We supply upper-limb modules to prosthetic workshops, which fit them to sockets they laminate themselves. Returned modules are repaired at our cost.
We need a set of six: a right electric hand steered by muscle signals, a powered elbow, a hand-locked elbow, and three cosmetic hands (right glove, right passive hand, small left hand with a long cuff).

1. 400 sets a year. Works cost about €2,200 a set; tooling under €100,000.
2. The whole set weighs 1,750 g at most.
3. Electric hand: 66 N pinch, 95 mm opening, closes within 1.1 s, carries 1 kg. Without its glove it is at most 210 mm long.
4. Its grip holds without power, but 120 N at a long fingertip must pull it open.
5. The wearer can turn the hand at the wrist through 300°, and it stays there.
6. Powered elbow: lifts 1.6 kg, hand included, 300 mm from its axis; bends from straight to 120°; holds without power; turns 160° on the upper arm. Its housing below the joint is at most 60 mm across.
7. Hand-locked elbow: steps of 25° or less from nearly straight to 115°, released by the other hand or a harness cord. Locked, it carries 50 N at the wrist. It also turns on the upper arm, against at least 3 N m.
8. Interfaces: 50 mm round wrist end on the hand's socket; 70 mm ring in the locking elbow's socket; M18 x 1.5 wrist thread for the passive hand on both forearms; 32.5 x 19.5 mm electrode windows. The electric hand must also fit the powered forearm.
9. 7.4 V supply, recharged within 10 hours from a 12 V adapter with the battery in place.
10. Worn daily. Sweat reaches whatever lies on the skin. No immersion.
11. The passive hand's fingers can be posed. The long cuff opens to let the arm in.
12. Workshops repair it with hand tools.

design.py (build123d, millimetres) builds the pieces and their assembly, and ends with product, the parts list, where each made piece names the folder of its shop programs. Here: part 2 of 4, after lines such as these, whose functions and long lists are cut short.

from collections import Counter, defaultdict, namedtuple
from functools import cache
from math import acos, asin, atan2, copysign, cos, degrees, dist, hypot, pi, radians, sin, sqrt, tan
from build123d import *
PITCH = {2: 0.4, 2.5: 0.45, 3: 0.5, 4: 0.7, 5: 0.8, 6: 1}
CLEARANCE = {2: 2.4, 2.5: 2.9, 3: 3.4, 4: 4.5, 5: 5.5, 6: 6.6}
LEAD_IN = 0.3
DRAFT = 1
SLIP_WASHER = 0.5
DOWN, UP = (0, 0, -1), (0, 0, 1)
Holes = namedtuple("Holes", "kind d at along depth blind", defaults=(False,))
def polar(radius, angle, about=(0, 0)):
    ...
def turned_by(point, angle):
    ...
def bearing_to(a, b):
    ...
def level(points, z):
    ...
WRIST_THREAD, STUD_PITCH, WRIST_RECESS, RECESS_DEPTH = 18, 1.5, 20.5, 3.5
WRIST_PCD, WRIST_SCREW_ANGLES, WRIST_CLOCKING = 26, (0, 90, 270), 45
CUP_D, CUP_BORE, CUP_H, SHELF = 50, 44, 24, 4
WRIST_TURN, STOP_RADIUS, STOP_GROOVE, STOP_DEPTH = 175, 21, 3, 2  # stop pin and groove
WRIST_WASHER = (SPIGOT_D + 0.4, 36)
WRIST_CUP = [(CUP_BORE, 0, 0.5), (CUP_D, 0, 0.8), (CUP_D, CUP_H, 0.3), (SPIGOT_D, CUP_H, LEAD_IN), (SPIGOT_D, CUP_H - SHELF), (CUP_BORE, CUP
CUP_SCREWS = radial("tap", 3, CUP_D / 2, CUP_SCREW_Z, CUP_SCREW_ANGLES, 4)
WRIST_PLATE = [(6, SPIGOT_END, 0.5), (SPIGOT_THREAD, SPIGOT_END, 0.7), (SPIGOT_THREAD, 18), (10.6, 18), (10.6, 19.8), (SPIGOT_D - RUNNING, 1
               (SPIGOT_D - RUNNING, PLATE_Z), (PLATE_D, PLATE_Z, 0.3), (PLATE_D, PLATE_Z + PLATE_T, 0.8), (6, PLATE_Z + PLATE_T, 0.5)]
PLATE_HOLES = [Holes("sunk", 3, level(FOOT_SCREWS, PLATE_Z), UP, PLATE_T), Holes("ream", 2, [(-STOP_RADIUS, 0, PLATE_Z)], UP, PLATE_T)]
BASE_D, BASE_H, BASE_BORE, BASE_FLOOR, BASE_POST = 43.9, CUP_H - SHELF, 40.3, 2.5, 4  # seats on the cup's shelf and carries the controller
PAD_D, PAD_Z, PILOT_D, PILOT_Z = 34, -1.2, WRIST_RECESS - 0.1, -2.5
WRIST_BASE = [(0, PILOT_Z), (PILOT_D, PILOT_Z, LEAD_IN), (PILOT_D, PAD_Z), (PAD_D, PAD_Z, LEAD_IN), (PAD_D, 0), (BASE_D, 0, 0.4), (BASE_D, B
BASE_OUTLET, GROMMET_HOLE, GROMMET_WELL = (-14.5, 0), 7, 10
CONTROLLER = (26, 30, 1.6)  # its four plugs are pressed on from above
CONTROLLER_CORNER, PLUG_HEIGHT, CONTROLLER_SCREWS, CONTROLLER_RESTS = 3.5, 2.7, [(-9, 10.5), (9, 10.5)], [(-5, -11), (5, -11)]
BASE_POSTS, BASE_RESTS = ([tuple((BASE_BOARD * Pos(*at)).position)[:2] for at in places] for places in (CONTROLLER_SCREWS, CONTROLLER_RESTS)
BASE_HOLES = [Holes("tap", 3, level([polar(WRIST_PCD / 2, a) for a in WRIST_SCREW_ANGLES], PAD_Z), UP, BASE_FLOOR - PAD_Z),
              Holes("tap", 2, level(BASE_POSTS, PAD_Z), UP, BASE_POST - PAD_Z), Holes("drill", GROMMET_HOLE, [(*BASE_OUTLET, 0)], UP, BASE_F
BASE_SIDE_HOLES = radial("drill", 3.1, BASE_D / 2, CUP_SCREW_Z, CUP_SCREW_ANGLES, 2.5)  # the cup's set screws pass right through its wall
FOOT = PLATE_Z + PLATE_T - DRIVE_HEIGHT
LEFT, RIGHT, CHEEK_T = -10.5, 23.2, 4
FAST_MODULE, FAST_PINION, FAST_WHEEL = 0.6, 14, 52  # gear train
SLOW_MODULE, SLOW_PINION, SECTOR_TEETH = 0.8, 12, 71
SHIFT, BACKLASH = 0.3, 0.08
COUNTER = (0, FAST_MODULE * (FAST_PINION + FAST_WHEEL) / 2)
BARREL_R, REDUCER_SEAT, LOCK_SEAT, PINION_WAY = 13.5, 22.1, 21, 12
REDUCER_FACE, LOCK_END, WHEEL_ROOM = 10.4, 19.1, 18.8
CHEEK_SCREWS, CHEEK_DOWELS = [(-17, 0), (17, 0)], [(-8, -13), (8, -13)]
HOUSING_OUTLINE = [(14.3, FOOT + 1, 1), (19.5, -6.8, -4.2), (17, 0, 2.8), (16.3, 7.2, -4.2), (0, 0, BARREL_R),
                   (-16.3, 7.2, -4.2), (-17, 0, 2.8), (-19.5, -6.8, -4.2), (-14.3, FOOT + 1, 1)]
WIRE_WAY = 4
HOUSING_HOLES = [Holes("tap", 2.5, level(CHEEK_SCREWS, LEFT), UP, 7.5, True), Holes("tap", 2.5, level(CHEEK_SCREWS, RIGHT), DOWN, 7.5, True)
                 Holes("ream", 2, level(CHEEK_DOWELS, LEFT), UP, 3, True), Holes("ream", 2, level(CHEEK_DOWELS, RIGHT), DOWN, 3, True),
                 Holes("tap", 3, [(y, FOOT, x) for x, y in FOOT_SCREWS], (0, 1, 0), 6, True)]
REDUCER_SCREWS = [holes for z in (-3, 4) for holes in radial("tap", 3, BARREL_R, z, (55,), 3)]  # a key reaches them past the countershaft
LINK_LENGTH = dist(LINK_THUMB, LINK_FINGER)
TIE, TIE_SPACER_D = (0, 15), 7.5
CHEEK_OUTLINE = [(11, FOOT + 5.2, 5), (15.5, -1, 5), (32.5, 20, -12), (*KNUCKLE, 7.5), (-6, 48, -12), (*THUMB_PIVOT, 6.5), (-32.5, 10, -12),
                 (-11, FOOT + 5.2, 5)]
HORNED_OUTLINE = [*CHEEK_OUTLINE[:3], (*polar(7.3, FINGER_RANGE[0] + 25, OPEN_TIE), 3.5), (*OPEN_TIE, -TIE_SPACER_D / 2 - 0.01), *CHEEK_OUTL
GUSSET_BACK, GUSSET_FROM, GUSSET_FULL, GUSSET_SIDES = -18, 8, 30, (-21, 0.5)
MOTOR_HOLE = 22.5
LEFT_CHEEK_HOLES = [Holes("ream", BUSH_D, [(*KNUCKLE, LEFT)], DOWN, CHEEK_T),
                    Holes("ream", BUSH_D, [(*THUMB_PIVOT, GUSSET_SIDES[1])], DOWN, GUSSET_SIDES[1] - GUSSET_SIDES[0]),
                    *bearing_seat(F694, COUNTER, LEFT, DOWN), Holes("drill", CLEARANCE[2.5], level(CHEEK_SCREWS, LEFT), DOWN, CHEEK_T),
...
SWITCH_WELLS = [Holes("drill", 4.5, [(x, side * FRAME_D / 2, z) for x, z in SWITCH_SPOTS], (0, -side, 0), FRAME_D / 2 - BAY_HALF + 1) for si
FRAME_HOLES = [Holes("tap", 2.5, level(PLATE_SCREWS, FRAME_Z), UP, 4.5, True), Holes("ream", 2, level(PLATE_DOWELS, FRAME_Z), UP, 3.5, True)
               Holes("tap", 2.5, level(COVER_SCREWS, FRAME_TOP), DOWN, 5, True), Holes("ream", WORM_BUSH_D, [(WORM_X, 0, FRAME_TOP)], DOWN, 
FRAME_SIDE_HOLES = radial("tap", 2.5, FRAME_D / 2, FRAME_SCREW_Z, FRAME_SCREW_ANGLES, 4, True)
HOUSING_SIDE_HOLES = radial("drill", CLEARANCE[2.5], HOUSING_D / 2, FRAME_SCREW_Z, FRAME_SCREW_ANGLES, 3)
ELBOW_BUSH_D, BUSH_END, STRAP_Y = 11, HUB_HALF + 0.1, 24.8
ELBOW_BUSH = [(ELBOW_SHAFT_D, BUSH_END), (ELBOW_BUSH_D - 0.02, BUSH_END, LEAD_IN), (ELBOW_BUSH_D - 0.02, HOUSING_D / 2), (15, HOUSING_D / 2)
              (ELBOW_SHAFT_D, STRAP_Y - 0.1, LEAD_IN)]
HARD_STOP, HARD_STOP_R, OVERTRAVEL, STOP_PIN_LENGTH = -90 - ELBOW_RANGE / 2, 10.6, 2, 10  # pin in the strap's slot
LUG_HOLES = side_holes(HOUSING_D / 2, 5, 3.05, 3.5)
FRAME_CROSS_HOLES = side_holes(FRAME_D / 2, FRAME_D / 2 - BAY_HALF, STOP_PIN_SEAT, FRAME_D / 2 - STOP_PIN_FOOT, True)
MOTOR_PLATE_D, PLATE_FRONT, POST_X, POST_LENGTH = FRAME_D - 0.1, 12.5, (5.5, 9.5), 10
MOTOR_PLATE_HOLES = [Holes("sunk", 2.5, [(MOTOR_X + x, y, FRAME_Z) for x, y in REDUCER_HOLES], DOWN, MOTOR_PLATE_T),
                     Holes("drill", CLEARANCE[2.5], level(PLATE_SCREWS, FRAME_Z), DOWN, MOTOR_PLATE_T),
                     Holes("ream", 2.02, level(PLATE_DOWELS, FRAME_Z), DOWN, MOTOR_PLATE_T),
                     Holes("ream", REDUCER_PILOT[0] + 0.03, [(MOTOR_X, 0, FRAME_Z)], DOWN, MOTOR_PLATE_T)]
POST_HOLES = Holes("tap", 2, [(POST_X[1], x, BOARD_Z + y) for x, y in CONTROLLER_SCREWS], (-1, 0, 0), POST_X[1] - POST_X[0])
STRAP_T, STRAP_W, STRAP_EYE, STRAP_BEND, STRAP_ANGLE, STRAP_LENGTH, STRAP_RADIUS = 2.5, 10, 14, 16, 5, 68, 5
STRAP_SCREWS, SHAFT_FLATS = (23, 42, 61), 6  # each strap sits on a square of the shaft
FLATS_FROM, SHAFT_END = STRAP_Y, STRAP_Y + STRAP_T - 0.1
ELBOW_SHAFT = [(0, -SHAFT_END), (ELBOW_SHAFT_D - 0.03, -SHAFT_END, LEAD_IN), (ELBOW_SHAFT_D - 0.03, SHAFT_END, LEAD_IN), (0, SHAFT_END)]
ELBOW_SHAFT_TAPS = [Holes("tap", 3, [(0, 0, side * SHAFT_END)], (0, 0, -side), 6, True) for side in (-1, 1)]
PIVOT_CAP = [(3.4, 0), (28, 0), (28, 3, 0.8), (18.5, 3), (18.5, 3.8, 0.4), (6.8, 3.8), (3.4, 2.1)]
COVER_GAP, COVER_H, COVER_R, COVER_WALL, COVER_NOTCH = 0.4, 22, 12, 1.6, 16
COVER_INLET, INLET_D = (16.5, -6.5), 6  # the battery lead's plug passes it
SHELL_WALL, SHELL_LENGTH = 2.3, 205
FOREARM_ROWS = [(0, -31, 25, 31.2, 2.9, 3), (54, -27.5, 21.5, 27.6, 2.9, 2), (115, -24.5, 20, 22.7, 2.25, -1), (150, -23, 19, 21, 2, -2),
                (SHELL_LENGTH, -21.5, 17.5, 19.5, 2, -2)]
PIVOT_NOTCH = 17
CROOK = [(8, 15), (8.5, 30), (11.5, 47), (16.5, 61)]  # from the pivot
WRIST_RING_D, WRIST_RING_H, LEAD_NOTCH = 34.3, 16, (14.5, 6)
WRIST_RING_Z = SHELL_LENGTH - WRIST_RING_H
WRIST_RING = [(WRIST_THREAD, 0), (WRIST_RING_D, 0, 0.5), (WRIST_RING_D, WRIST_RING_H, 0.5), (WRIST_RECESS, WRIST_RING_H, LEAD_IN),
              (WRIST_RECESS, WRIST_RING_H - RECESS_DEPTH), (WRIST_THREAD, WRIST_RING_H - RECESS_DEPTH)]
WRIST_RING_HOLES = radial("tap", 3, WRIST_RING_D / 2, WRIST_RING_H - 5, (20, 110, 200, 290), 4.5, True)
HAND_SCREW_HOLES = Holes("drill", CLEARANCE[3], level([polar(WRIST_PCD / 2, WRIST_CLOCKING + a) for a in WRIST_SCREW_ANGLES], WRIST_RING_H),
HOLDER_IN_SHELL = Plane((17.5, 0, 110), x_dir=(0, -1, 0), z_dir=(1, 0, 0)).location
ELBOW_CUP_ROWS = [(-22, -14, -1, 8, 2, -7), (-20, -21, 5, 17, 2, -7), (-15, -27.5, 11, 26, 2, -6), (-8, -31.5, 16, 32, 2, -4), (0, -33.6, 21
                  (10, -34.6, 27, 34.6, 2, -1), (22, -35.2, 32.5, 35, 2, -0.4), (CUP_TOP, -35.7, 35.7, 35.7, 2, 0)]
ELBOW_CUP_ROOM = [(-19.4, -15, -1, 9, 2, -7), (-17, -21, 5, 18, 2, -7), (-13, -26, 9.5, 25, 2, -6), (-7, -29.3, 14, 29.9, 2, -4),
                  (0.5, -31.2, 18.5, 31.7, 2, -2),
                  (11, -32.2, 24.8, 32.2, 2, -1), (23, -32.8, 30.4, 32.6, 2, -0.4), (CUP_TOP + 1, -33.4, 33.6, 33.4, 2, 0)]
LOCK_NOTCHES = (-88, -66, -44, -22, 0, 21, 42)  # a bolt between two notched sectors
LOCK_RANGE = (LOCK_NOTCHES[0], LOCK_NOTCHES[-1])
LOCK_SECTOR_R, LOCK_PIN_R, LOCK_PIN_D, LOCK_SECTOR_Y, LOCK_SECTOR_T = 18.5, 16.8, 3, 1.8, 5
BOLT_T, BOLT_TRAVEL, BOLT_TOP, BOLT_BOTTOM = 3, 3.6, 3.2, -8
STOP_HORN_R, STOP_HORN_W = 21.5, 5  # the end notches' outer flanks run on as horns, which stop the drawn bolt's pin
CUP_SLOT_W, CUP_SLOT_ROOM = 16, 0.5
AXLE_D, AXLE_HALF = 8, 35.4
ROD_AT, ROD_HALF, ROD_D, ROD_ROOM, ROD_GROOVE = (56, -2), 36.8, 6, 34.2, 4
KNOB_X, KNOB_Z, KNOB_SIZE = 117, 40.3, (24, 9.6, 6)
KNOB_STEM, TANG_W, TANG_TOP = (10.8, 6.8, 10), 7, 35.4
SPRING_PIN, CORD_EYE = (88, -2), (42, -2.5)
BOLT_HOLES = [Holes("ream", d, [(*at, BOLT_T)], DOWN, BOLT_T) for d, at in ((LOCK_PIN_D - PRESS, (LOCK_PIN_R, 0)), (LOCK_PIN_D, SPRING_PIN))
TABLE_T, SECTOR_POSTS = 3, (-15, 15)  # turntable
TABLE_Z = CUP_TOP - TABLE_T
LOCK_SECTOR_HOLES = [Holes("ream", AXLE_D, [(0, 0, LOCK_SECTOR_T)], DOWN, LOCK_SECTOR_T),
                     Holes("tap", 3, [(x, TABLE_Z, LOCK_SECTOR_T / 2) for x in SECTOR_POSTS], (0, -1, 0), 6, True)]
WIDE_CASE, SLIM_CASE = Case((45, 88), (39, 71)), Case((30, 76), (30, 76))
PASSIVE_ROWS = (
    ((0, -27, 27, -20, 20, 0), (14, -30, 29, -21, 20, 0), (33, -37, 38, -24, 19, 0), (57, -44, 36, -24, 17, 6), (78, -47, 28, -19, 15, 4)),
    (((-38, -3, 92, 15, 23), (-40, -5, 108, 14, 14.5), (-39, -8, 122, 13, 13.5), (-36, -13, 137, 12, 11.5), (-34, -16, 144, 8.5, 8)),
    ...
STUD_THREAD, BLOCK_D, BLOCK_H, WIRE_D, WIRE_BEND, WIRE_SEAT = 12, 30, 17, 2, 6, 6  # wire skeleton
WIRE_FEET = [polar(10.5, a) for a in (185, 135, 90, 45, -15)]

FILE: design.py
WIRE_ROUTES = [[(*foot, BLOCK_H - WIRE_SEAT), (*foot, BLOCK_H + 8), rows[0][:3], rows[2][:3], rows[3][:3]]
               for foot, rows in zip(WIRE_FEET, (*PASSIVE_ROWS[1], PASSIVE_ROWS[2]))]
STUD_END, STUD_SHANK, STUD_NECK, STUD_HOLLOW = -32, -8, 14, 13
STUD = [(0, STUD_SHANK - 1), (STUD_HOLLOW, STUD_SHANK - 1), (STUD_HOLLOW, STUD_END), (WRIST_THREAD, STUD_END, 1.2), (WRIST_THREAD, STUD_SHANK, 0.6), (STUD_NECK, STUD_SHANK),
        (STUD_NECK, -4.5), (20, -2), (20, 0), (9.8, 0), (9.8, 2.5), (STUD_THREAD, 2.5), (STUD_THREAD, 16, 1), (0, 16)]
FILLER_FROM = 112  # foam in the zipped hand's fingers
ZIP_LENGTH, ZIP_SLOT, ZIP_TAPE, ZIP_TRAVEL = 60, 11, 15, 41
ZIP = Pos(7.5, -31.9, 0.4) * Rot(0, 0, 11) * Rot(-10.8, 0, 0) * Rot(0, -0.5, 0)

# ---------------------------------------------------------------- leads, as they lie
PLUGS = [[(-214, -122, 256), (-188, -122, 277)], [(-178, -120, 277), (-171, -120, 244)], [(-171, -112, 281), (-166, -112, 248)]]
FLAT_PLUGS = [[(122, 150, 223), (110, 150, 210)], [(133, 150, 203), (114, 150, 202)]]
BATTERY_LOOP = [(-255, -114, 315), (-261, -118, 298), (-263, -120, 282), (-254, -121, 263), (-234, -122, 250), (-220, -122, 252)]
BATTERY_LEAD = [(-180, -124, 283), (-166, -125, 287), (-147, -125, 293), (-131, -124, 284), (-128, -122, 259), (-118, -120, 241), (-101, -120, 232),
                (-81, -121, 218), (-65, -122, 217), (-55, -122, 226)]
UPPER_SENSOR_LEAD = [(-169, -116, 371), (-161, -119, 348), (-161, -120, 331), (-177, -121, 319), (-189, -122, 300), (-179, -121, 293), (-156, -119, 297),
                     (-140, -118, 300), (-134, -117, 316), (-144, -116, 339), (-162, -115, 345), (-175, -115, 335), (-182, -117, 314), (-181, -118, 290)]
UPPER_HAND_LEAD = [(-166, -119, 232), (-151, -118, 224), (-127, -117, 210), (-109, -117, 206), (-74, -118, 213), (-58, -120, 225)]
LOWER_SENSOR_LEAD = [(-159, -90, 337), (-174, -115, 319), (-182, -127, 301), (-174, -128, 284), (-154, -124, 276), (-138, -118, 284), (-125, -114, 315),
                     (-136, -112, 337), (-161, -111, 349), (-176, -111, 343), (-178, -111, 317), (-174, -111, 296)]
LOWER_HAND_LEAD = [(-158, -113, 232), (-140, -113, 210), (-116, -113, 203), (-91, -114, 210), (-70, -115, 216), (-57, -118, 226)]
BICEPS_LEAD = [(145, 188, 439), (143, 182, 406), (145, 176, 377), (156, 170, 341), (156, 164, 306), (155, 158, 263), (144, 153, 238), (131, 150, 228)]
TRICEPS_LEAD = [(183, 186, 398), (181, 178, 342), (185, 168, 294), (191, 160, 258), (178, 154, 228), (159, 151, 208), (143, 150, 204)]
BICEPS_TAIL = [(100, 146, 204), (81, 134, 204), (64, 120, 210), (58, 112, 219)]
TRICEPS_TAIL = [(102, 149, 203), (79, 137, 202), (63, 122, 207), (57, 113, 219)]


# ================================================================ sketches and features
def corners(points):
    """A closed outline as (start, middle of an arc or None, end). A third number is a corner's chamfer, or below 0 its radius."""
    cuts = []
    for before, here, after in zip(points[-1:] + points[:-1], points, points[1:] + points[:1]):
        p, size = Vector(*here[:2]), here[2] if len(here) > 2 else 0
        a, b = (Vector(*before[:2]) - p).normalized(), (Vector(*after[:2]) - p).normalized()
        half = radians(a.get_angle(b)) / 2
        back = size if size >= 0 else -size / tan(half)
        cuts.append((p + a * back, p + (a + b).normalized() * (-size / sin(half) + size) if size < 0 else None, p + b * back))
    runs = [run for cut, following in zip(cuts, cuts[1:] + cuts[:1]) for run in (cut, (cut[2], None, following[0]))]
    return [run for run in runs if (run[0] - run[2]).length > 1e-6]


def face_of(runs):
    face = Face(Wire([Edge.make_line(a, b) if middle is None else Edge.make_three_point_arc(a, middle, b) for a, middle, b in runs]))
    return face if face.normal_at().Z > 0 else -face


def outline(points):
    return face_of(corners(list(points)))


def by_radius(profile):
    return [(d / 2, *rest) for d, *rest in profile]


def lathe_section(profile):
    """The half section of a turned piece from its (diameter, z, chamfer) corners."""
    return Plane.XZ * outline(by_radius(profile))


def belt(circles):
    """The outline that runs anticlockwise round circles (x, y, radius); a radius below 0 is a hollow."""
    normals = [bearing_to(a, b) - degrees(acos(min(1, max(-1, (a[2] - b[2]) / dist(a[:2], b[:2]))))) for a, b in zip(circles, circles[1:] + circles[:1])]
    runs = []
    for k, (x, y, r) in enumerate(circles):
        enter, leave, following = normals[k - 1], normals[k], circles[(k + 1) % len(circles)]
        sweep = (leave - enter) % 360 if r > 0 else -((enter - leave) % 360)
        runs += [[polar(r, enter + sweep * part, (x, y)) for part in (0, 0.5, 1)], [polar(r, leave, (x, y)), None, polar(following[2], leave, following)]]
    return face_of([run for run in runs if dist(run[0], run[2]) > 1e-5])


def oblong(width, length, radius, at=(0, 0)):
    return outline([(at[0] + x * width / 2, at[1] + y * length / 2, -radius) for x, y in ((-1, -1), (1, -1), (1, 1), (-1, 1))])


def disc(d, at=(0, 0)):
    return Pos(*at) * Face(Wire.make_circle(d / 2))


def hexagon(flats):
    return outline([polar(flats / sqrt(3), 60 * k) for k in range(6)])


def arc_slot(radius, width, start, end):
    r, middle = width / 2, (start + end) / 2
    return face_of([[polar(radius + r, a) for a in (start, middle, end)], [polar(r, end + a, polar(radius, end)) for a in (0, 90, 180)],
                    [polar(radius - r, a) for a in (end, middle, start)], [polar(r, start + a, polar(radius, start)) for a in (180, 270, 360)]])


def d_shape(d, flat):
    half = sqrt(d * d / 4 - flat * flat)
    return face_of([[(flat, half), (-d / 2, 0), (flat, -half)], [(flat, -half), None, (flat, half)]])


def involute(module, count, shift=0, helix=0):
    """A 20 degree gear's outline, with a tooth on x."""
    pitch, pressure = module * count / 2 / cos(radians(helix)), radians(20)
    base, root, tip = pitch * cos(pressure), pitch - module * (1.25 - shift), pitch + module * (1 + shift)

    def half(r):
        angle = acos(min(base / r, 1))
        return degrees((pi / 2 + 2 * shift * tan(pressure)) / count - BACKLASH / 2 / pitch + tan(pressure) - pressure - tan(angle) + angle)

    low, runs = max(base, root), []
    flank = (low, (2 * low + tip) / 3, tip)
    for a in (360 * k / count for k in range(count)):
        runs += [[polar(root, a - half(low)), None, polar(low, a - half(low))], [polar(r, a - half(r)) for r in flank],
                 [polar(tip, a + way * half(tip)) for way in (-1, 0, 1)],
                 [polar(r, a + half(r)) for r in flank[::-1]], [polar(low, a + half(low)), None, polar(root, a + half(low))],
                 [polar(root, a + b) for b in (half(low), 180 / count, 360 / count - half(low))]]
    return face_of([run for run in runs if dist(run[0], run[2]) > 1e-6])


def meshed(turn, count, other, way):
    """How a gear of other teeth stands, which meshes in that direction with one of count teeth that stands at turn."""
    return way + 180 + 180 / other - (turn - way) * count / other


def pad(face, start, end, plane=Plane.XY, mode=Mode.ADD, taper=0):
    extrude(plane.offset(start) * face, amount=abs(end - start), dir=plane.z_dir * copysign(1, end - start), taper=taper, mode=mode)


def pocket(face, start, end, plane=Plane.XY):
    pad(face, start, end, plane, Mode.SUBTRACT)


def drafted(width, length, radius, start, end, at=(0, 0), draft=DRAFT):
    """A block with round corners that narrows from start to end by the draft."""
    less = abs(end - start) * tan(radians(draft))
    return Solid.make_loft([(Pos(0, 0, z) * oblong(width - 2 * k, length - 2 * k, max(radius - k, 0), at)).outer_wire() for z, k in ((start, 0), (end, less))],
                           ruled=True)


def cut_teeth(module, count, shift, start, end):
    pocket(disc(tip_d(module, count, shift) + 2) - involute(module, count, shift), start, end)


def core_depth(holes):
    """How deep a blind hole is drilled, past its thread or its reamed length."""
    return holes.depth + (1.5 * PITCH[holes.d] + 0.3 if holes.kind == "tap" else 0.6 if holes.kind == "ream" else 0)


def bore_holes(*groups):
    for holes in groups:
        kind, d, depth = holes.kind, holes.d, holes.depth
        if kind == "sunk":
            wall = [(2.24 * d, -1), (2.24 * d, 0), (CLEARANCE[d], (2.24 * d - CLEARANCE[d]) / 2), (CLEARANCE[d], depth)]
        elif kind == "ream" and d >= 4:
            wall = [(d + 2 * LEAD_IN, 0), (d, LEAD_IN), (d, depth)]
        else:
            wall = [(d, 0), (d, depth)]
        if holes.blind and kind in ("tap", "ream"):
            core = d - PITCH[d] if kind == "tap" else d - 0.2
            wall += [(core, depth), (core, core_depth(holes))]
        tool = Solid.revolve(lathe_section([(0, wall[0][1]), *wall, (0, wall[-1][1])]), 360, Axis.Z)
        add([Plane(at, z_dir=holes.along).location * tool for at in holes.at], mode=Mode.SUBTRACT)


def turned(profile, *holes):
    with BuildPart() as piece:
        revolve(lathe_section(profile), Axis.Z)
        bore_holes(*holes)
    return piece.part


def washer(bore, outside, thickness=SLIP_WASHER):
    return turned([(bore, 0), (outside, 0), (outside, thickness), (bore, thickness)])


def row_at(rows, z):
    """The row at any z, on curves that pass through the given rows and never overshoot them."""
    rates = [[(v - u) / (b[0] - a[0]) for u, v in zip(a, b)] for a, b in zip(rows, rows[1:])]
    slopes = [rates[0], *([2 * p * q / (p + q) if p * q > 0 else 0 for p, q in zip(a, b)] for a, b in zip(rates, rates[1:])), rates[-1]]
    k = sum(row[0] <= z for row in rows[1:-1])
    step = rows[k + 1][0] - rows[k][0]
    t = (z - rows[k][0]) / step
    return [(1 + 2 * t) * (1 - t) ** 2 * a + t * (1 - t) ** 2 * step * p + t * t * (3 - 2 * t) * b + t * t * (t - 1) * step * q
            for a, b, p, q in zip(rows[k], rows[k + 1], slopes[k], slopes[k + 1])]


def limb(rows, wall=0.0, past=0.0, stations=None):
    """A smooth body along z through rows (z, back, front, half width, fullness, widest line); with wall, the room inside it."""
    first, last = rows[0][0] - past, rows[-1][0] + past
    wires = []
    for z in stations or [first + (last - first) * k / 20 for k in range(21)]:
        _, back, front, half, full, widest = row_at(rows, z)
        points = []
        for c, s in (polar(1, 15 * k) for k in range(24)):
            size = (abs(c) ** full + abs(s) ** full) ** (-1 / full)
            points.append((widest + ((front - widest if c > 0 else widest - back) - wall) * c * size, (half - wall) * s * size, z))
        wires.append(Wire([Edge.make_spline(points, periodic=True, parameters=list(range(25)))]))
    return Solid.make_loft(wires)


# ================================================================ sculpted skins
CUFF_POINTS, WEB_EXTRA = 10, 1.2  # points round the cuff; the skin is thicker between the fingers


def ring_round(centre, way, width, depth, before):
    """As many points as the ring before has, round a digit's section and twisted least against that ring."""
    across = Vector(0, 1, 0).cross(way).normalized()
    front, count = way.cross(across), len(before)
    ring = [centre + across * (width / 2 * cos(radians(a))) + front * (depth / 2 * sin(radians(a))) for a in range(0, 360, 5)]
    rings = [(ring[k:] + ring[:k])[::len(ring) // count] for k in range(len(ring))]
    return min(rings, key=lambda points: sum((p - q).length ** 2 for p, q in zip(points, before)))


def hand_net(palm, fingers, thumb):
    """The net of a right hand, palm toward -Y: its points, its quads, and the points at which digits blend into the palm."""
    points, quads = [], []

    def put(ring):
        points.extend(ring)
        return list(range(len(points) - len(ring), len(points)))

    def band(a, b):
        return [(a[k - 1], a[k], b[k], b[k - 1]) for k in range(len(a))]

    def digit(root, rows):
        centres = [sum((points[i] for i in root), Vector()) / len(root), *(Vector(*row[:3]) for row in rows)]
        for k, row in enumerate(rows, 1):
            way = (centres[min(k + 1, len(rows))] - centres[k - 1]).normalized()
            ring = put(ring_round(centres[k], way, *row[3:], [points[i] for i in root]))
            quads.extend(band(root, ring))
            root = ring
        if len(root) == 4:
            quads.append(tuple(root))
        else:
            tip = put([centres[-1] + way * (rows[-1][3] / 4)])[0]
            quads.extend((root[k - 1], root[k], root[k + 1], tip) for k in range(0, 8, 2))

    rings = []
    for z, x0, x1, y0, y1, hollow in palm:
        ring = []
        for k, dip in enumerate((0, 0.4, 1, 0.3, 0, 0, 0, 0, 0, 0)):
            u, v = cos(radians(198 + 36 * k)), sin(radians(198 + 36 * k))
            ring.append(Vector((x0 + x1 + (x1 - x0) * u) / 2, (y0 + y1 + (y1 - y0) * v) / 2 + hollow * dip, z))
        rings.append(put(ring))
    roots = [rows[0] for rows in fingers]
    webs = [((a[0] + a[3] / 2 + b[0] - b[3] / 2) / 2, (a[1] + b[1]) / 2, (a[2] + b[2]) / 2, (a[4] + b[4]) / 2) for a, b in zip(roots, roots[1:])]
    sides = [(x + way * w * 0.55, y, z, d * 0.7) for way, (x, y, z, w, d) in ((-1, roots[0]), (1, roots[3]))]
    webs = [sides[0], *webs, sides[1]]
    rings.append(put([Vector(x, y - d / 2, z) for x, y, z, d in webs] + [Vector(x, y + d / 2, z) for x, y, z, d in webs[::-1]]))
    low, mid, high, top = rings[-4:]
    quads += [q for a, b in zip(rings, rings[1:]) for q in band(a, b) if mid[4] not in q]
    for k, rows in enumerate(fingers):
        digit([top[k], top[k + 1], top[8 - k], top[9 - k]], rows[1:])
    ball = [low[3], low[4], low[5], mid[5], high[5], high[4], high[3], mid[3]]
    digit(ball, thumb)
    return points, quads, {*top, *ball, *range(len(points) - 1 - 8 * len(thumb), len(points) + 7 - 8 * len(thumb))}


def inner_poles(cage, quads):
    """For each corner of each quad, the pole of its patch that lies nearest to that corner."""
    valence, poles = Counter(i for quad in quads for i in quad), {}
    for quad in quads:
        for k, i in enumerate(quad):
            n = valence[i] if i >= CUFF_POINTS else 4
            poles[quad, i] = [(n * own + 2 * after + facing + 2 * before) / (n + 5)
                              for own, after, facing, before in zip(*(cage[quad[k - j]] for j in (0, 3, 2, 1)))]
    return poles


def middles(pairs, cuff):
    """The mean of the poles that meet at each corner or edge; those of the rim lie in the cuff's plane."""
    groups = defaultdict(list)
    for key, pole in pairs:
        groups[key].append(pole)
    means = {key: [sum(values) / len(group) for values in zip(*group)] for key, group in groups.items()}
    return {key: (x, y, cuff if max(key) < CUFF_POINTS else z) for key, (x, y, z) in means.items()}


def patches(cage, quads):
    """The 4 x 4 poles of each quad's patch, smooth from one to the next."""
    inner = inner_poles(cage, quads)
    p = middles(((key, pole) for (quad, i), pole in inner.items() for k in [quad.index(i)] for key in ((i,), (i, quad[k - 1]), (i, quad[k - 3]))), cage[0][2])
    return [[[Vector(*pole) for pole in row] for row in ([p[a,], p[a, d], p[d, a], p[d,]], [p[a, b], inner[q, a], inner[q, d], p[d, c]],
            [p[b, a], inner[q, b], inner[q, c], p[c, d]], [p[b,], p[b, c], p[c, b], p[c,]])] for q in quads for a, b, c, d in [q]]


def through(cage, points, quads, blends=()):
    """The cage whose patches pass through the points. At the blends it stays, and the skin rounds off."""
    cage = list(cage)
    for _ in range(10):
        reached = middles((((i,), pole) for (_, i), pole in inner_poles(cage, quads).items()), cage[0][2])
        for (i,), spot in reached.items():
            if i not in blends:
                cage[i] = tuple(c + p - s for c, p, s in zip(cage[i], points[i], spot))
    return cage


@cache
def hand_body(rows, wall=0.0, past=0.0):
    """A smooth hand through its rows. With wall: the room inside the skin, which may run past the cuff."""
    points, quads, blends = hand_net(*rows)
    points = [tuple(point) for point in points]
    cage = through(points, points, quads, blends)
    if wall:
        normals, spots, valence = defaultdict(Vector), {}, Counter(i for quad in quads for i in quad)
        for quad, net in zip(quads, patches(cage, quads)):
            for i, (r, c, dr, dc) in zip(quad, ((0, 0, 1, 1), (3, 0, -1, 1), (3, 3, -1, -1), (0, 3, 1, -1))):
                spots[i] = net[r][c]
                normals[i] += (net[r + dr][c] - net[r][c]).cross(net[r][c + dc] - net[r][c]).normalized() * (dr * dc)
        points = {i: tuple(spot - normals[i].normalized() * (wall + WEB_EXTRA * (valence[i] == 6))) for i, spot in spots.items()}
        for i in range(CUFF_POINTS):
            points[i], cage[i] = (*points[i][:2], -past), (*cage[i][:2], -past)
        cage = through(cage, points, quads)
    skin = Shell([Face.make_bezier_surface(net) for net in patches(cage, quads)])
    rim = Wire([edge for edge in skin.edges() if all(abs(v.Z + past) < 1e-6 for v in edge.vertices())])
    return Solid(Shell([*skin.faces(), Face(rim)])).fix()


# ================================================================ hand: wrist
def stop_groove():
    slack = degrees((STOP_GROOVE - 2) / 2 / STOP_RADIUS)
    return arc_slot(STOP_RADIUS, STOP_GROOVE, 180 - WRIST_TURN + slack, 180 + WRIST_TURN - slack)


def make_wrist_cup():
    with BuildPart() as cup:
        revolve(lathe_section(WRIST_CUP), Axis.Z)
        pocket(stop_groove(), CUP_H - STOP_DEPTH, CUP_H)
        bore_holes(*CUP_SCREWS)
    return cup.part


def make_wrist_plate():
    return turned(WRIST_PLATE, *PLATE_HOLES)


def make_wrist_washer():
    return washer(*WRIST_WASHER)


def base_posts():
    return Sketch() + [disc(d, at) for d, places in ((5, BASE_POSTS), (2.5, BASE_RESTS)) for at in places]


def make_wrist_base():
    with BuildPart() as base:
        revolve(lathe_section(WRIST_BASE), Axis.Z)
        pocket(disc(BASE_BORE), BASE_FLOOR, BASE_H)
        pad(base_posts(), BASE_FLOOR, BASE_POST)
        pocket(disc(GROMMET_WELL, BASE_OUTLET), PILOT_Z, 0)
        bore_holes(*BASE_HOLES, *BASE_SIDE_HOLES)
    return base.part


def controller_outline():
    width, length, _ = CONTROLLER
    return [(x * width / 2, y * length / 2, CONTROLLER_CORNER) for x, y in ((-1, -1), (1, -1), (1, 1), (-1, 1))]


def make_controller():
    with BuildPart() as board:
        pad(outline(controller_outline()), 0, CONTROLLER[2])
        bore_holes(Holes("drill", CLEARANCE[2], level(CONTROLLER_SCREWS, 0), UP, CONTROLLER[2]))
    return board.part


# ================================================================ hand: frame and drive
def wheel_room():
    return disc(tip_d(FAST_MODULE, FAST_WHEEL) + 1, COUNTER)


def wire_way():
    return belt([(0, LEFT - 3, WIRE_WAY / 2), (0, 1, WIRE_WAY / 2)])


def make_drive_housing():
    with BuildPart() as housing:
        pad(belt(HOUSING_OUTLINE), LEFT, RIGHT)
        revolve(lathe_section([(0, LEFT), (REDUCER_SEAT + 2 * LEAD_IN, LEFT), (REDUCER_SEAT, LEFT + LEAD_IN), (REDUCER_SEAT, REDUCER_FACE),
                               (LOCK_SEAT, REDUCER_FACE),
                               (LOCK_SEAT, LOCK_END), (PINION_WAY, LOCK_END), (PINION_WAY, RIGHT), (0, RIGHT)]), Axis.Z, mode=Mode.SUBTRACT)
        pocket(wheel_room(), WHEEL_ROOM, RIGHT)
        pocket(wire_way(), -FOOT, -FOOT - WIRE_WAY, Plane.XZ)
        bore_holes(*HOUSING_HOLES, *REDUCER_SCREWS)
    return housing.part


def gusset_outline():
    """Seen from the palm: along the fingers, and across the hand."""
    left, right = GUSSET_SIDES
    return outline([(GUSSET_FROM, LEFT), (GUSSET_FROM, LEFT - CHEEK_T), (GUSSET_FULL, left), (GUSSET_FULL + 15, left), (GUSSET_FULL + 15, right),
                    (GUSSET_FULL, right)])


def motor_opening():
    return disc(MOTOR_HOLE) + belt([(0, -10, 1.7), (0, -13.2, 1.7)])


def make_left_cheek():
    with BuildPart() as cheek:
        pad(belt(CHEEK_OUTLINE), *GUSSET_SIDES)
        pad(gusset_outline(), -40, GUSSET_BACK, Plane.YZ, Mode.INTERSECT)
        pad(belt(HORNED_OUTLINE), LEFT - CHEEK_T, LEFT)
        pocket(motor_opening(), LEFT - CHEEK_T, LEFT)
        bore_holes(*LEFT_CHEEK_HOLES)
    return cheek.part


def make_right_cheek():
    with BuildPart() as cheek:
        pad(belt(CHEEK_OUTLINE), RIGHT, RIGHT + CHEEK_T)
        bore_holes(*RIGHT_CHEEK_HOLES)
    return cheek.part


def make_motor_cap():
    with BuildPart() as cap:
        pad(belt([(*CHEEK_SCREWS[0], 3.3), (0, 0, 14), (*CHEEK_SCREWS[1], 3.3), (0, 0, 14)]) - disc(MOTOR_CAP[0][0]), 0, CAP_EAR)
        revolve(lathe_section(MOTOR_CAP), Axis.Z)
        with BuildSketch(Plane.XY.offset(4)):
            with PolarLocations(15.1, CAP_FLUTES):
                Circle(1.1)
        extrude(amount=9.5, mode=Mode.SUBTRACT)
        bore_holes(Holes("drill", CLEARANCE[2.5], level(CHEEK_SCREWS, 0), UP, CAP_EAR))
    return cap.part


def make_pivot_bush():
    return turned(BUSH)


def make_lock_ring():
    return turned(LOCK_RING)


def make_lock_cover():
    return turned(LOCK_COVER)


def drive_hole(d=D_SHAFT, flat=D_FLAT):
    return d_shape(d + 0.02, flat + 0.02)


def lock_cam_outline(height=RAMP_HEIGHT):
    """Two ramps at each side, and two lugs by which the dogs drive it."""
    ridge = height / cos(radians(RAMP_ANGLE))
    eaves = ridge - CAM_SIDE * tan(radians(RAMP_ANGLE))
    half = [(9, CAM_LUG), (CAM_SIDE, CAM_LUG, -1.1), (CAM_SIDE, eaves), (0, ridge), (-CAM_SIDE, eaves), (-CAM_SIDE, CAM_LUG, -1.1), (-9, CAM_LUG)]
    return disc(LOCK_CAM_D) & outline(half + [(-x, -y, *rest) for x, y, *rest in half])


def make_lock_cam():
    with BuildPart() as cam:
        pad(lock_cam_outline(), 0, LOCK_CAM_W)
        pocket(drive_hole(), 0, LOCK_CAM_W)
    return cam.part


def dog_gaps():
    return oblong(DOG_GAPS[0], 28, 0) + oblong(28, DOG_GAPS[1], 0)


def make_lock_driver():
    with BuildPart() as driver:
        revolve(lathe_section(LOCK_DRIVER), Axis.Z)
        pocket(dog_gaps(), DRIVER_T, DRIVER_T + LOCK_W)
        pocket(drive_hole(), 0, DRIVER_T)
    return driver.part


def beside_flat(flat):
    return oblong(12, 24, 0, (flat + 6, 0))


def cut_flat(flat, start, end):
    pocket(beside_flat(flat), start, end)


def make_drive_pinion():
    with BuildPart() as pinion:
        revolve(lathe_section(DRIVE_PINION), Axis.Z)
        cut_teeth(FAST_MODULE, FAST_PINION, SHIFT, *PINION_Z)
        cut_flat(D_FLAT, LOCK_Z, LOCK_Z + LOCK_W)
    return pinion.part


def make_countershaft():
    with BuildPart() as shaft:
        revolve(lathe_section(COUNTERSHAFT), Axis.Z)
        cut_teeth(SLOW_MODULE, SLOW_PINION, SHIFT, *SLOW_PINION_Z)
        pocket(disc(9) - hexagon(WHEEL_HEXAGON), WHEEL_HUB_Z, RIGHT)
    return shaft.part


def make_counter_wheel():
    with BuildPart() as wheel:
        revolve(lathe_section(WHEEL), Axis.Z)
        cut_teeth(FAST_MODULE, FAST_WHEEL, -SHIFT, 0, WHEEL_W)
        pocket(hexagon(WHEEL_HEXAGON + 0.03), WHEEL[0][1], WHEEL_W)
        bore_holes(WHEEL_HOLES)
    return wheel.part


def sector_blank():
    tip, (first, last) = tip_d(SLOW_MODULE, SECTOR_TEETH, -SHIFT) / 2, SECTOR_SPAN
    return belt([(*SECTOR_SCREWS[1], 4.4), (*polar(tip + 8, first), 1), (*polar(tip + 8, last), 1), (2, 19, -12)]) & disc(2 * tip)


def make_sector():
    with BuildPart() as sector:
        pad(sector_blank() & involute(SLOW_MODULE, SECTOR_TEETH, -SHIFT), 0, SECTOR_T)
        bore_holes(*SECTOR_HOLES)
    return sector.part


def link_outline():
    return belt([(0, 0, LINK_W / 2), (LINK_LENGTH, 0, LINK_W / 2)])


def make_link():
    with BuildPart() as link:
        pad(link_outline(), 0, LINK_T)
        bore_holes(LINK_HOLES)
    return link.part


def make_link_pin():
    return turned(LINK_PIN)


# ================================================================ hand: fingers and thumb
def tip_plane(line, cap):
    """Where a digit's rubber starts: z runs along the last phalanx, x across its depth."""
    way = bearing_to(*line[-2:])
    return Plane((*polar(cap[3] - cap[2], way, line[-1]), 0), x_dir=(*polar(1, way - 90), 0), z_dir=(*polar(1, way), 0))


def digit_outline(line, depths):
    """Round the root, up the back, round the tip and down the inside; each bend has a radius."""
    ways = [bearing_to(a, b) for a, b in zip(line, line[1:])]
    bends = [(at, (a + b) / 2, d / 2, 1 if b > a else -1) for at, a, b, d in zip(line[1:], ways, ways[1:], depths[1:])]
    back = [(*polar(half - 6 * sign, way - 90, at), 6 * sign) for at, way, half, sign in bends]
    inside = [(*polar(half + 6 * sign, way + 90, at), -6 * sign) for at, way, half, sign in bends]
    return belt([(0, 0, depths[0] / 2), *back, (*line[-1], depths[-1] / 2), *inside[::-1]])


def digit_blank(line, depths, cap, peg):
    """The outline with the peg that carries the rubber."""
    start = Pos(tip_plane(line, cap).origin) * Rot(0, 0, bearing_to(*line[-2:]))
    return digit_outline(line, depths) - start * oblong(40, 20, 0, (20, 0)) + start * oblong(peg[2], peg[0], 0, (peg[2] / 2, 0))


def over_peg(line, cap):
    return Pos(tip_plane(line, cap).origin) * Rot(0, 0, bearing_to(*line[-2:])) * oblong(50, 30, 0, (25, 0))


def beside_lug():
    return oblong(30, 4 * LUG_TOP, 0, (0, -LUG_TOP))


def finger_hollows(line):
    """A finger's first two phalanges are milled out from both sides, to a web."""
    first, second = line[1:3]
    way = bearing_to(first, second)
    spans = [((0, HOLLOW_FROM), polar(-HOLLOW_END, 90, first)), (polar(HOLLOW_END, way, first), polar(-HOLLOW_END, way, second))]
    return [belt([(*a, HOLLOW_R), (*b, HOLLOW_R)]) for a, b in spans]


def digit(line, depths, cap, peg, holes, lug=False, hollows=()):
    with BuildPart() as piece:
        pad(digit_outline(line, depths), -FINGER_W / 2, FINGER_W / 2)
        fillet([edge for face in piece.faces().filter_by(Plane.XY) for edge in face.edges()], FINGER_EDGE)
        pocket(over_peg(line, cap), -FINGER_W / 2, FINGER_W / 2)
        pad(oblong(*peg[:2], 0), 0, peg[2], tip_plane(line, cap))
        for side in (-1, 1) if lug else ():
            pocket(beside_lug(), side * LUG_W / 2, side * FINGER_W / 2)
        for hollow in hollows:
            for side in (-1, 1):
                pocket(hollow, side * HOLLOW_WEB / 2, side * FINGER_W / 2)
        bore_holes(*holes)
    return piece.part


def make_long_finger():
    return digit(LONG_FINGER, FINGER_DEPTHS, TIP, TIP_PEG, LONG_HOLES, hollows=finger_hollows(LONG_FINGER))

def make_ring_finger():
    return digit(RING_FINGER, FINGER_DEPTHS, TIP, TIP_PEG, RING_HOLES, lug=True, hollows=finger_hollows(RING_FINGER))


def make_little_finger():
    return digit(LITTLE_FINGER, FINGER_DEPTHS, TIP, TIP_PEG, LITTLE_HOLES, lug=True, hollows=finger_hollows(LITTLE_FINGER))


def make_thumb():
    return digit(THUMB, THUMB_DEPTHS, SLEEVE, SLEEVE_PEG, [*THUMB_HOLES, THUMB_SET_SCREW])


def rubber_cap(cap, peg):
    depth, width, length, radius = cap
    with BuildPart() as piece:
        pad(oblong(depth, width, radius - 1), 0, length)
        fillet(piece.faces().sort_by(Axis.Z)[-1].edges(), radius - 1.05)
        pocket(oblong(*peg[:2], 0), 0, peg[2] + 0.3)
    return piece.part


def make_finger_tip():
    return rubber_cap(TIP, TIP_PEG)


def make_thumb_sleeve():
    return rubber_cap(SLEEVE, SLEEVE_PEG)


def clevis():
    """Seen from the ear's side: along the fingers, and across the hand."""
    return oblong(40, CLEVIS[1] - CLEVIS[0], 0, (TIE[1] / 2, sum(CLEVIS) / 2))


def make_knuckle_block():
    with BuildPart() as block:
        pad(belt(EAR_OUTLINE), 0, BLOCK_W)
        pocket(clevis(), CLEVIS_FLOOR, 2 * BLOCK_EAR[0], Plane.YZ)
        bore_holes(*BLOCK_HOLES, BLOCK_SET_SCREW)
    return block.part


def make_knuckle_shaft():
    return turned(KNUCKLE_SHAFT, SHAFT_TAP)


def make_thumb_shaft():
    return turned(THUMB_SHAFT, SHAFT_TAP)


def make_knuckle_spacer():
    return turned(KNUCKLE_SPACER)


def make_knuckle_collar():
    return turned(KNUCKLE_COLLAR)


def make_tie_spacer():
    return turned(TIE_SPACER)


def make_thumb_spacer():
    return turned(THUMB_SPACER)


# ================================================================ powered elbow
def rib_outline():
    corner, centre = hypot(*RIB_CORNER), HOUSING_D / 2 + RIB_BLEND
    x, y = polar(centre, bearing_to((0, 0), RIB_CORNER) - degrees(acos((centre ** 2 + corner ** 2 - (RIB_R + RIB_BLEND + 0.01) ** 2) / (2 * centre * corner))))
    x, y = x * 1.0002, y * 1.0002
    side = [(x, -y, -RIB_BLEND), (0, 0, HOUSING_D / 2), (x, y, -RIB_BLEND), (*RIB_CORNER, RIB_R), (-RIB_CORNER[0], RIB_CORNER[1], RIB_R)]
    return belt(side + [(-a, -b, r) for a, b, r in side])


def over_lugs():
    """What is cut away above the housing's rim, seen along the elbow's axis."""
    foot, top = sqrt((LUG_R + 4.2) ** 2 - 4.2 ** 2) + 0.01, ELBOW_HEIGHT + 30
    return belt([(-40, ELBOW_HEIGHT + 1, 1), (PIVOT_X - foot, ELBOW_HEIGHT + 4.2, 4.2), (PIVOT_X, ELBOW_HEIGHT, -LUG_R), (PIVOT_X + foot, ELBOW_HEIGHT + 4.2, 4.2),
                 (40, ELBOW_HEIGHT + 1, 1), (40, top, 1), (-40, top, 1)])


def turn_stop():
    return arc_slot(TURN_STOP_RADIUS, TURN_STOP_W, -TURN_STOP_ARC, TURN_STOP_ARC)


def turn_stop_room():
    end = TURNTABLE_RANGE + TURN_STOP_ARC - degrees(0.2 / TURN_STOP_RADIUS)
    return arc_slot(TURN_STOP_RADIUS, TURN_STOP_W + 0.4, -end, end)


def make_elbow_housing():
    with BuildPart() as housing:
        revolve(lathe_section(ELBOW_HOUSING), Axis.Z)
        pocket(disc(60) - rib_outline(), RIB_FROM, ELBOW_HEIGHT + LUG_R)
        pocket(over_lugs(), -30, 30, Plane.XZ)
        pocket(turn_stop_room(), HOUSING_FOOT, LIP_TOP)
        bore_holes(*LUG_HOLES[0], *LUG_HOLES[1], *HOUSING_SIDE_HOLES)
    return housing.part


def make_collar():
    return turned(COLLAR, *SPANNER_HOLES)


def make_socket_plate():
    with BuildPart() as plate:
        revolve(lathe_section(SOCKET_PLATE), Axis.Z)
        pad(turn_stop(), SOCKET_TOP, TURN_STOP_TOP)
        bore_holes(*SOCKET_HOLES)
    return plate.part


def make_turntable_shim():
    return washer(*TURNTABLE_WASHER)


def make_turntable_washer():
    return washer(*TURNTABLE_WASHER)


def open_to_front(back, half, radius):
    return oblong(40, 2 * half, radius, (back + 20, 0))


def frame_bay():
    return open_to_front(BAY_BACK, BAY_HALF, 4.2)


def wheel_slot():
    back, front = WHEEL_SLOT
    return oblong(front - back, 2 * WHEEL_SLOT_HALF, 4.2, ((front + back) / 2, 0))


def wheel_mouth():
    return open_to_front(PIVOT_X, WHEEL_SLOT_HALF, 4.2)


def lead_channel():
    return open_to_front(*LEAD_CHANNEL, 4.2)


def saddle():
    return oblong(SADDLE_W, 2 * BAY_HALF, 3, (PIVOT_X, 0))


def cam_slots():
    """Each holds a switch under its cam."""
    radius = (BAY_HALF - SWITCH_WALL) / 2
    return Sketch() + [belt([(PIVOT_X + end * (CAM_SLOT_HALF - radius), side * (SWITCH_WALL + radius), radius) for end in (-1, 1)]) for side in (-1, 1)]


def worm_window():
    """Seen from behind: across the arm, and along it."""
    return oblong(THRUST[1] + 5.4, WORM_WINDOW[1] - WORM_WINDOW[0], 2.6, (0, ELBOW_HEIGHT))


def spur_room():
    return oblong(36, tip_d(SPUR_MODULE, SPUR_TEETH) + 1.2, 4.2, (MOTOR_X - 11.2, 0))


def diode_room():
    return oblong(14, 2 * BAY_HALF - 2, 3, (PIVOT_X, 0))


def make_gear_frame():
    with BuildPart() as frame:
        revolve(lathe_section(GEAR_FRAME), Axis.Z)
        pocket(frame_bay(), BAY_FLOOR, FRAME_TOP)
        pocket(saddle(), SADDLE_FLOOR, BAY_FLOOR)
        pocket(wheel_mouth(), WHEEL_SLOT_FLOOR, BAY_FLOOR)
        for through in (wheel_slot(), cam_slots(), lead_channel()):
            pocket(through, FRAME_Z, FRAME_TOP)
        pocket(worm_window(), -FRAME_D / 2, WINDOW_FLOOR, Plane.YZ)
        pocket(spur_room(), FRAME_Z, SPUR_ROOM_TOP)
        pocket(diode_room(), FRAME_Z, DIODE_ROOM_TOP)
        bore_holes(*FRAME_HOLES, *FRAME_CROSS_HOLES[0], *FRAME_CROSS_HOLES[1], *FRAME_SIDE_HOLES, *SWITCH_WELLS, *SWITCH_SCREWS)
    return frame.part


def board_posts():
    return Sketch() + [oblong(POST_X[1] - POST_X[0], 5, 0, (sum(POST_X) / 2, x * 1.05)) for x, _ in CONTROLLER_SCREWS]


def motor_plate_outline():
    return disc(MOTOR_PLATE_D) - open_to_front(PLATE_FRONT, MOTOR_PLATE_D, 0)


def make_motor_plate():
    with BuildPart() as plate:
        pad(motor_plate_outline(), MOTOR_PLATE_Z, FRAME_Z)
        pad(board_posts(), MOTOR_PLATE_Z - POST_LENGTH, MOTOR_PLATE_Z)
        bore_holes(*MOTOR_PLATE_HOLES, POST_HOLES)
    return plate.part


def make_worm():
    width, depth = WORM_GROOVE
    root, out = WORM_D / 2 - depth, WORM_TIP / 2 + 0.2
    flare = width / 2 + (out - root) * tan(radians(20))
    groove = Solid.sweep(Plane.XZ * outline([(root, -width / 2), (out, -flare), (out, flare), (root, width / 2)]), Edge.make_helix(WORM_LEAD, WORM_LEAD, root),
                         is_frenet=True)
    with BuildPart() as worm:
        revolve(lathe_section(WORM), Axis.Z)
        for turn in range(-3, 3):
            add(Pos(0, 0, ELBOW_HEIGHT + turn * WORM_LEAD) * groove, mode=Mode.SUBTRACT)
        bore_holes(WORM_PIN_HOLE)
    return worm.part


def make_worm_shaft():
    with BuildPart() as shaft:
        revolve(lathe_section(WORM_SHAFT), Axis.Z)
        cut_teeth(SPUR_MODULE, SPUR_TEETH, 0, SPUR_Z, SPUR_Z + SPUR_W)
        bore_holes(WORM_PIN_HOLE)
    return shaft.part


def make_worm_bush():
    return turned(WORM_BUSH)


def make_wheel_hub():
    with BuildPart() as hub:
        revolve(lathe_section(WHEEL_HUB), Axis.Z)
        pocket(oblong(KEYWAY_TOP, KEYWAY_W, 0, (KEYWAY_TOP / 2, 0)), -HUB_HALF, HUB_HALF)
    return hub.part


def make_spur_gear():
    with BuildPart() as gear:
        pad(involute(SPUR_MODULE, SPUR_TEETH), 0, SPUR_W)
        pocket(drive_hole(), 0, SPUR_W)
    return gear.part


def key_outline():
    return belt([(0, (KEY - KEY_LENGTH) / 2, KEY / 2), (0, (KEY_LENGTH - KEY) / 2, KEY / 2)])


def between_shaft_flats():
    return Rot(0, 0, -KEY_ANGLE) * oblong(SHAFT_FLATS, SHAFT_FLATS, 0)


def make_elbow_shaft():
    with BuildPart() as shaft:
        revolve(lathe_section(ELBOW_SHAFT), Axis.Z)
        pocket(key_outline(), KEY_TOP - KEY, KEY_TOP, Plane.YZ)
        for side in (-1, 1):
            pocket(disc(12) - between_shaft_flats(), side * FLATS_FROM, side * SHAFT_END)
        bore_holes(*ELBOW_SHAFT_TAPS)
    return shaft.part


def limit_cam_outline():
    """One lobe; the second cam is the first turned over, and trips the other switch."""
    lobe = belt([(0, 0, CAM_R), (*polar(LOBE_OFFSET, -90 - KEY_ANGLE - LOBE_LEAD), LOBE_R)])
    return lobe + belt([(0, 0, CAM_R), (*polar(CAM_BOSS[0], 90 - KEY_ANGLE), CAM_BOSS[1])])


def make_limit_cam():
    with BuildPart() as cam:
        pad(limit_cam_outline(), 0, CAM_W)
        bore_holes(CAM_BORE, *CAM_SCREW)
    return cam.part


def make_elbow_bush():
    return turned(ELBOW_BUSH)


def strap_drive_hole():
    return disc(ELBOW_SHAFT_D + 0.06) & oblong(SHAFT_FLATS + 0.06, SHAFT_FLATS + 0.06, 0)


def strap_outline(length=STRAP_LENGTH):
    """With the stop pin's slot; x runs along the forearm."""
    body = belt([(0, 0, STRAP_EYE), (STRAP_BEND - 1, -STRAP_W / 2 - 3, -3), (length - STRAP_W / 2, 0, STRAP_W / 2), (STRAP_BEND - 1, STRAP_W / 2 + 3, -3)])
    swing = ELBOW_RANGE / 2 + OVERTRAVEL - 1.3
    return body - arc_slot(HARD_STOP_R, 3.5, 180 - swing, 180 + swing)


def strap_holes():
    """In the strap's own frame: z outward, and the long leg bent inward."""
    slope = radians(STRAP_ANGLE)
    return Holes("tap", 3, [(x, 0, STRAP_T / cos(slope) - (x - STRAP_BEND) * tan(slope)) for x in STRAP_SCREWS], (-sin(slope), 0, -cos(slope)), STRAP_T)


def make_strap():
    drop = (STRAP_LENGTH + 5 - STRAP_BEND) * tan(radians(STRAP_ANGLE))
    outer_bend = STRAP_BEND + STRAP_T * tan(radians(STRAP_ANGLE / 2))
    with BuildPart() as piece:
        pad(outline([(-20, 0), (STRAP_BEND, 0, -STRAP_RADIUS), (STRAP_LENGTH + 5, -drop), (STRAP_LENGTH + 5, STRAP_T / cos(radians(STRAP_ANGLE)) - drop),
                     (outer_bend, STRAP_T, -STRAP_RADIUS - STRAP_T), (-20, STRAP_T)]), -20, 20, Plane.XZ)
        pad(strap_outline() - strap_drive_hole(), -10, 10, mode=Mode.INTERSECT)
        bore_holes(strap_holes())
    return piece.part


def make_pivot_cap():
    return turned(PIVOT_CAP)


def cover_dome(wall=0.0, past=0.0):
    d, top = HOUSING_D - 2 * wall, COVER_H - wall
    return Solid.revolve(lathe_section([(0, COVER_GAP - past), (d, COVER_GAP - past), (d - 2 * top * tan(radians(DRAFT)), top, wall - COVER_R), (0, top)]), 360,
                         Axis.Z)


def cover_notches():
    return Solid.extrude(Plane.XZ.offset(-30) * disc(2 * COVER_NOTCH, (PIVOT_X, 0)), (0, -60, 0)) - Solid.make_box(60, 12, 60, Plane((-30, -6, -30)))


COVER_SEAT = FRAME_TOP - ELBOW_HEIGHT + 2


def cover_wells():
    return [Solid.make_cone(2.6, 2.8, 10, Plane((*at, COVER_SEAT))) for at in COVER_SCREWS]


def make_head_cover():
    with BuildPart() as cover:
        add(cover_dome())
        add(cover_dome(COVER_WALL, 1), mode=Mode.SUBTRACT)
        add(cover_notches(), mode=Mode.SUBTRACT)
        for at in COVER_SCREWS:
            add(Solid.make_cone(4, 4.2, 10, Plane((*at, COVER_SEAT - 2))) & cover_dome(COVER_WALL / 2))
        add(cover_wells(), mode=Mode.SUBTRACT)
        bore_holes(Holes("drill", CLEARANCE[2.5], level(COVER_SCREWS, COVER_SEAT), DOWN, 2), Holes("drill", INLET_D, [(*COVER_INLET, COVER_H)], DOWN, 9))
    return cover.part


def crook_cut():
    """All that is cut from the shell's elbow end: the notches round the caps, and the crook."""
    start = polar(PIVOT_NOTCH, bearing_to((0, 0), CROOK[0]))
    runs = [[(-PIVOT_NOTCH, -5), None, (40, -5)], [(40, -5), None, (40, CROOK[-1][1] + 5)], [(40, CROOK[-1][1] + 5), None, CROOK[-1]],
            [CROOK[-1], CROOK[2], CROOK[1]], [CROOK[1], None, start],
            [start, (0, PIVOT_NOTCH), (-PIVOT_NOTCH, 0)], [(-PIVOT_NOTCH, 0), None, (-PIVOT_NOTCH, -5)]]
    return Solid.extrude(Plane.XZ.offset(-60) * Pos(PIVOT_X, 0) * face_of(runs), (0, -120, 0))


def between_flats(half, slope, start, end):
    """The room between two lands inside a shell, which lean in by slope."""
    far = half - (end - start) * tan(radians(slope))
    return Solid.extrude(Plane.YZ.offset(-60) * outline([(-half, start), (half, start), (far, end), (-far, end)]), (120, 0, 0))


def holder_window():
    width, length = SLIM_CASE.tub
    return HOLDER_IN_SHELL * drafted(width + 1, length + 1, 3.5, 25, -15)


def seated(body, d, head, at, along, depth=5):
    """A hole that starts where a screw's head comes to rest on a curved wall."""
    plane = Plane(at, z_dir=along)
    spots = [plane.from_local_coords(spot) for spot in ((0, 0), *(polar(head * 0.48, 45 * k) for k in range(8)))]
    first = min((point - plane.origin).dot(plane.z_dir) for spot in spots for point, _ in body.find_intersection_points(Axis(spot, along)))
    return Holes("drill", d, [tuple(plane.origin + plane.z_dir * (first - 0.01))], along, depth)


@cache
def forearm_holes():
    slope, body = radians(STRAP_ANGLE), limb(FOREARM_ROWS)
    straps = [((PIVOT_X, side * (STRAP_Y + z), x), (0, -side * cos(slope), -sin(slope))) for side in (-1, 1) for x, _, z in strap_holes().at]
    ring = [((FOREARM_ROWS[-1][5], 0, WRIST_RING_Z + holes.at[0][2]), holes.along) for holes in WRIST_RING_HOLES]
    return [seated(body, CLEARANCE[3], BUTTON_HEADS[3][0], at, along, 4) for at, along in straps + ring]


@cache
def forearm_room():
    land = STRAP_Y + 0.03 + STRAP_T / cos(radians(STRAP_ANGLE)) + (STRAP_BEND + 2) * tan(radians(STRAP_ANGLE))
    along_straps = between_flats(land, STRAP_ANGLE, -2, STRAP_LENGTH + 2)
    beyond = between_flats(land - (STRAP_LENGTH + 4) * tan(radians(STRAP_ANGLE)), 1, STRAP_LENGTH + 2, SHELL_LENGTH + 2)
    return limb(FOREARM_ROWS, SHELL_WALL, 1) & (along_straps + beyond)


def make_forearm_shell():
    with BuildPart() as shell:
        add(limb(FOREARM_ROWS))
        add([forearm_room(), crook_cut(), holder_window()], mode=Mode.SUBTRACT)
        bore_holes(*forearm_holes())
    return shell.part


def lead_notch():
    radius, width = LEAD_NOTCH
    return belt([(*polar(r, WRIST_CLOCKING + 180), width / 2) for r in (radius, WRIST_RING_D)])


def make_wrist_ring():
    with BuildPart() as ring:
        revolve(lathe_section(WRIST_RING), Axis.Z)
        pocket(lead_notch(), 0, WRIST_RING_H)
        bore_holes(*WRIST_RING_HOLES, HAND_SCREW_HOLES)
    return ring.part


# ================================================================ locking elbow
def cup_body(rows):
    first, last = rows[0][0], rows[-1][0]
    return limb(rows, stations=[first + (last - first) * (k / 17) ** 1.6 for k in range(18)])


def cup_slot():
    """The bolt swings in this slot, and stays clear of its ends."""
    low, high = LOCK_RANGE
    heel, top = turned_by((19, BOLT_BOTTOM - CUP_SLOT_ROOM), low), BOLT_TOP + CUP_SLOT_ROOM
    fan = outline([(heel[0], 0), (heel[0], -30), (60, -30), turned_by((70, top), high), turned_by((0, top), high)])
    return Solid.extrude(Plane.XZ.offset(-20) * fan, (0, -40, 0)) & drafted(140, CUP_SLOT_W, 0, -31, 52, draft=0.6)


CUP_HOLES = [Holes("drill", AXLE_D + 0.1, [(0, side * 36, 0)], (0, -side, 0), 7) for side in (-1, 1)]


def make_elbow_cup():
    with BuildPart() as cup:
        add(cup_body(ELBOW_CUP_ROWS))
        add([cup_body(ELBOW_CUP_ROOM), cup_slot()], mode=Mode.SUBTRACT)
        bore_holes(*CUP_HOLES)
    return cup.part


def lock_sector_outline():
    left, right = SECTOR_POSTS
    post = outline([(left - 4, TABLE_Z), (left - 4, 22, -3), (-8, 0), (6, 0), (6, 21, -3), (right + 4, 27, -2), (right + 4, TABLE_Z), (8, TABLE_Z),
                    (8, TABLE_Z - 7, -1.5), (-8, TABLE_Z - 7, -1.5), (-8, TABLE_Z)])
    rim = disc(2 * LOCK_SECTOR_R) & oblong(30, 50, 0, (7, 0))
    half = LOCK_PIN_D / 2 + 0.1
    notch = belt([(LOCK_PIN_R, 0, half), (LOCK_PIN_R + 5, 0, half)])
    window = outline([(left + 2.5, 23, -2.5), (-5, 7.5, -2), (1.5, 7.5, -2), (1.5, 23, -2.5)])
    horn = oblong(STOP_HORN_R, STOP_HORN_W, 0.5, (STOP_HORN_R / 2, 0))
    horns = [Rot(0, 0, angle) * Pos(0, side * (half + STOP_HORN_W / 2)) * horn for angle, side in zip(LOCK_RANGE, (-1, 1))]
    return post + rim + horns - window - [Rot(0, 0, angle) * notch for angle in LOCK_NOTCHES]


def make_lock_sector():
    with BuildPart() as sector:
        pad(lock_sector_outline(), 0, LOCK_SECTOR_T)
        bore_holes(*LOCK_SECTOR_HOLES)
    return sector.part


def bolt_outline():
    x, z = ROD_AT
    left, right, top = KNOB_X - TANG_W / 2, KNOB_X + TANG_W / 2, TANG_TOP
    bar = outline([(-11, -7.5, -6), (6, -7.5), (9, BOLT_BOTTOM), (96, BOLT_BOTTOM, -8), (right, 21, -10), (right, top, -1), (left, top, -1), (left, 23, -6),
                   (91, BOLT_TOP + 1, -6), (62, BOLT_TOP + 1), (58, BOLT_TOP),
                   (26, BOLT_TOP), (6, 7.5, -6), (-11, 7.5, -6)])
    axle_slot = belt([(-BOLT_TRAVEL + 0.1, 0, AXLE_D / 2 + 0.05), (-0.1, 0, AXLE_D / 2 + 0.05)])
    rod_slot = belt([(x - BOLT_TRAVEL - 0.5, z, ROD_D / 2 + 0.1), (x + 0.5, z, ROD_D / 2 + 0.1)])
    return bar - axle_slot - rod_slot - disc(3, CORD_EYE)


def make_lock_bolt():
    with BuildPart() as bolt:
        pad(bolt_outline(), 0, BOLT_T)
        bore_holes(*BOLT_HOLES)
    return bolt.part


def knob_hollows():
    return [drafted(2.8, 5.8, 0.8, 0, 2, (side * (KNOB_STEM[0] / 2 + 1.6), 0), 3) for side in (-1, 1)]
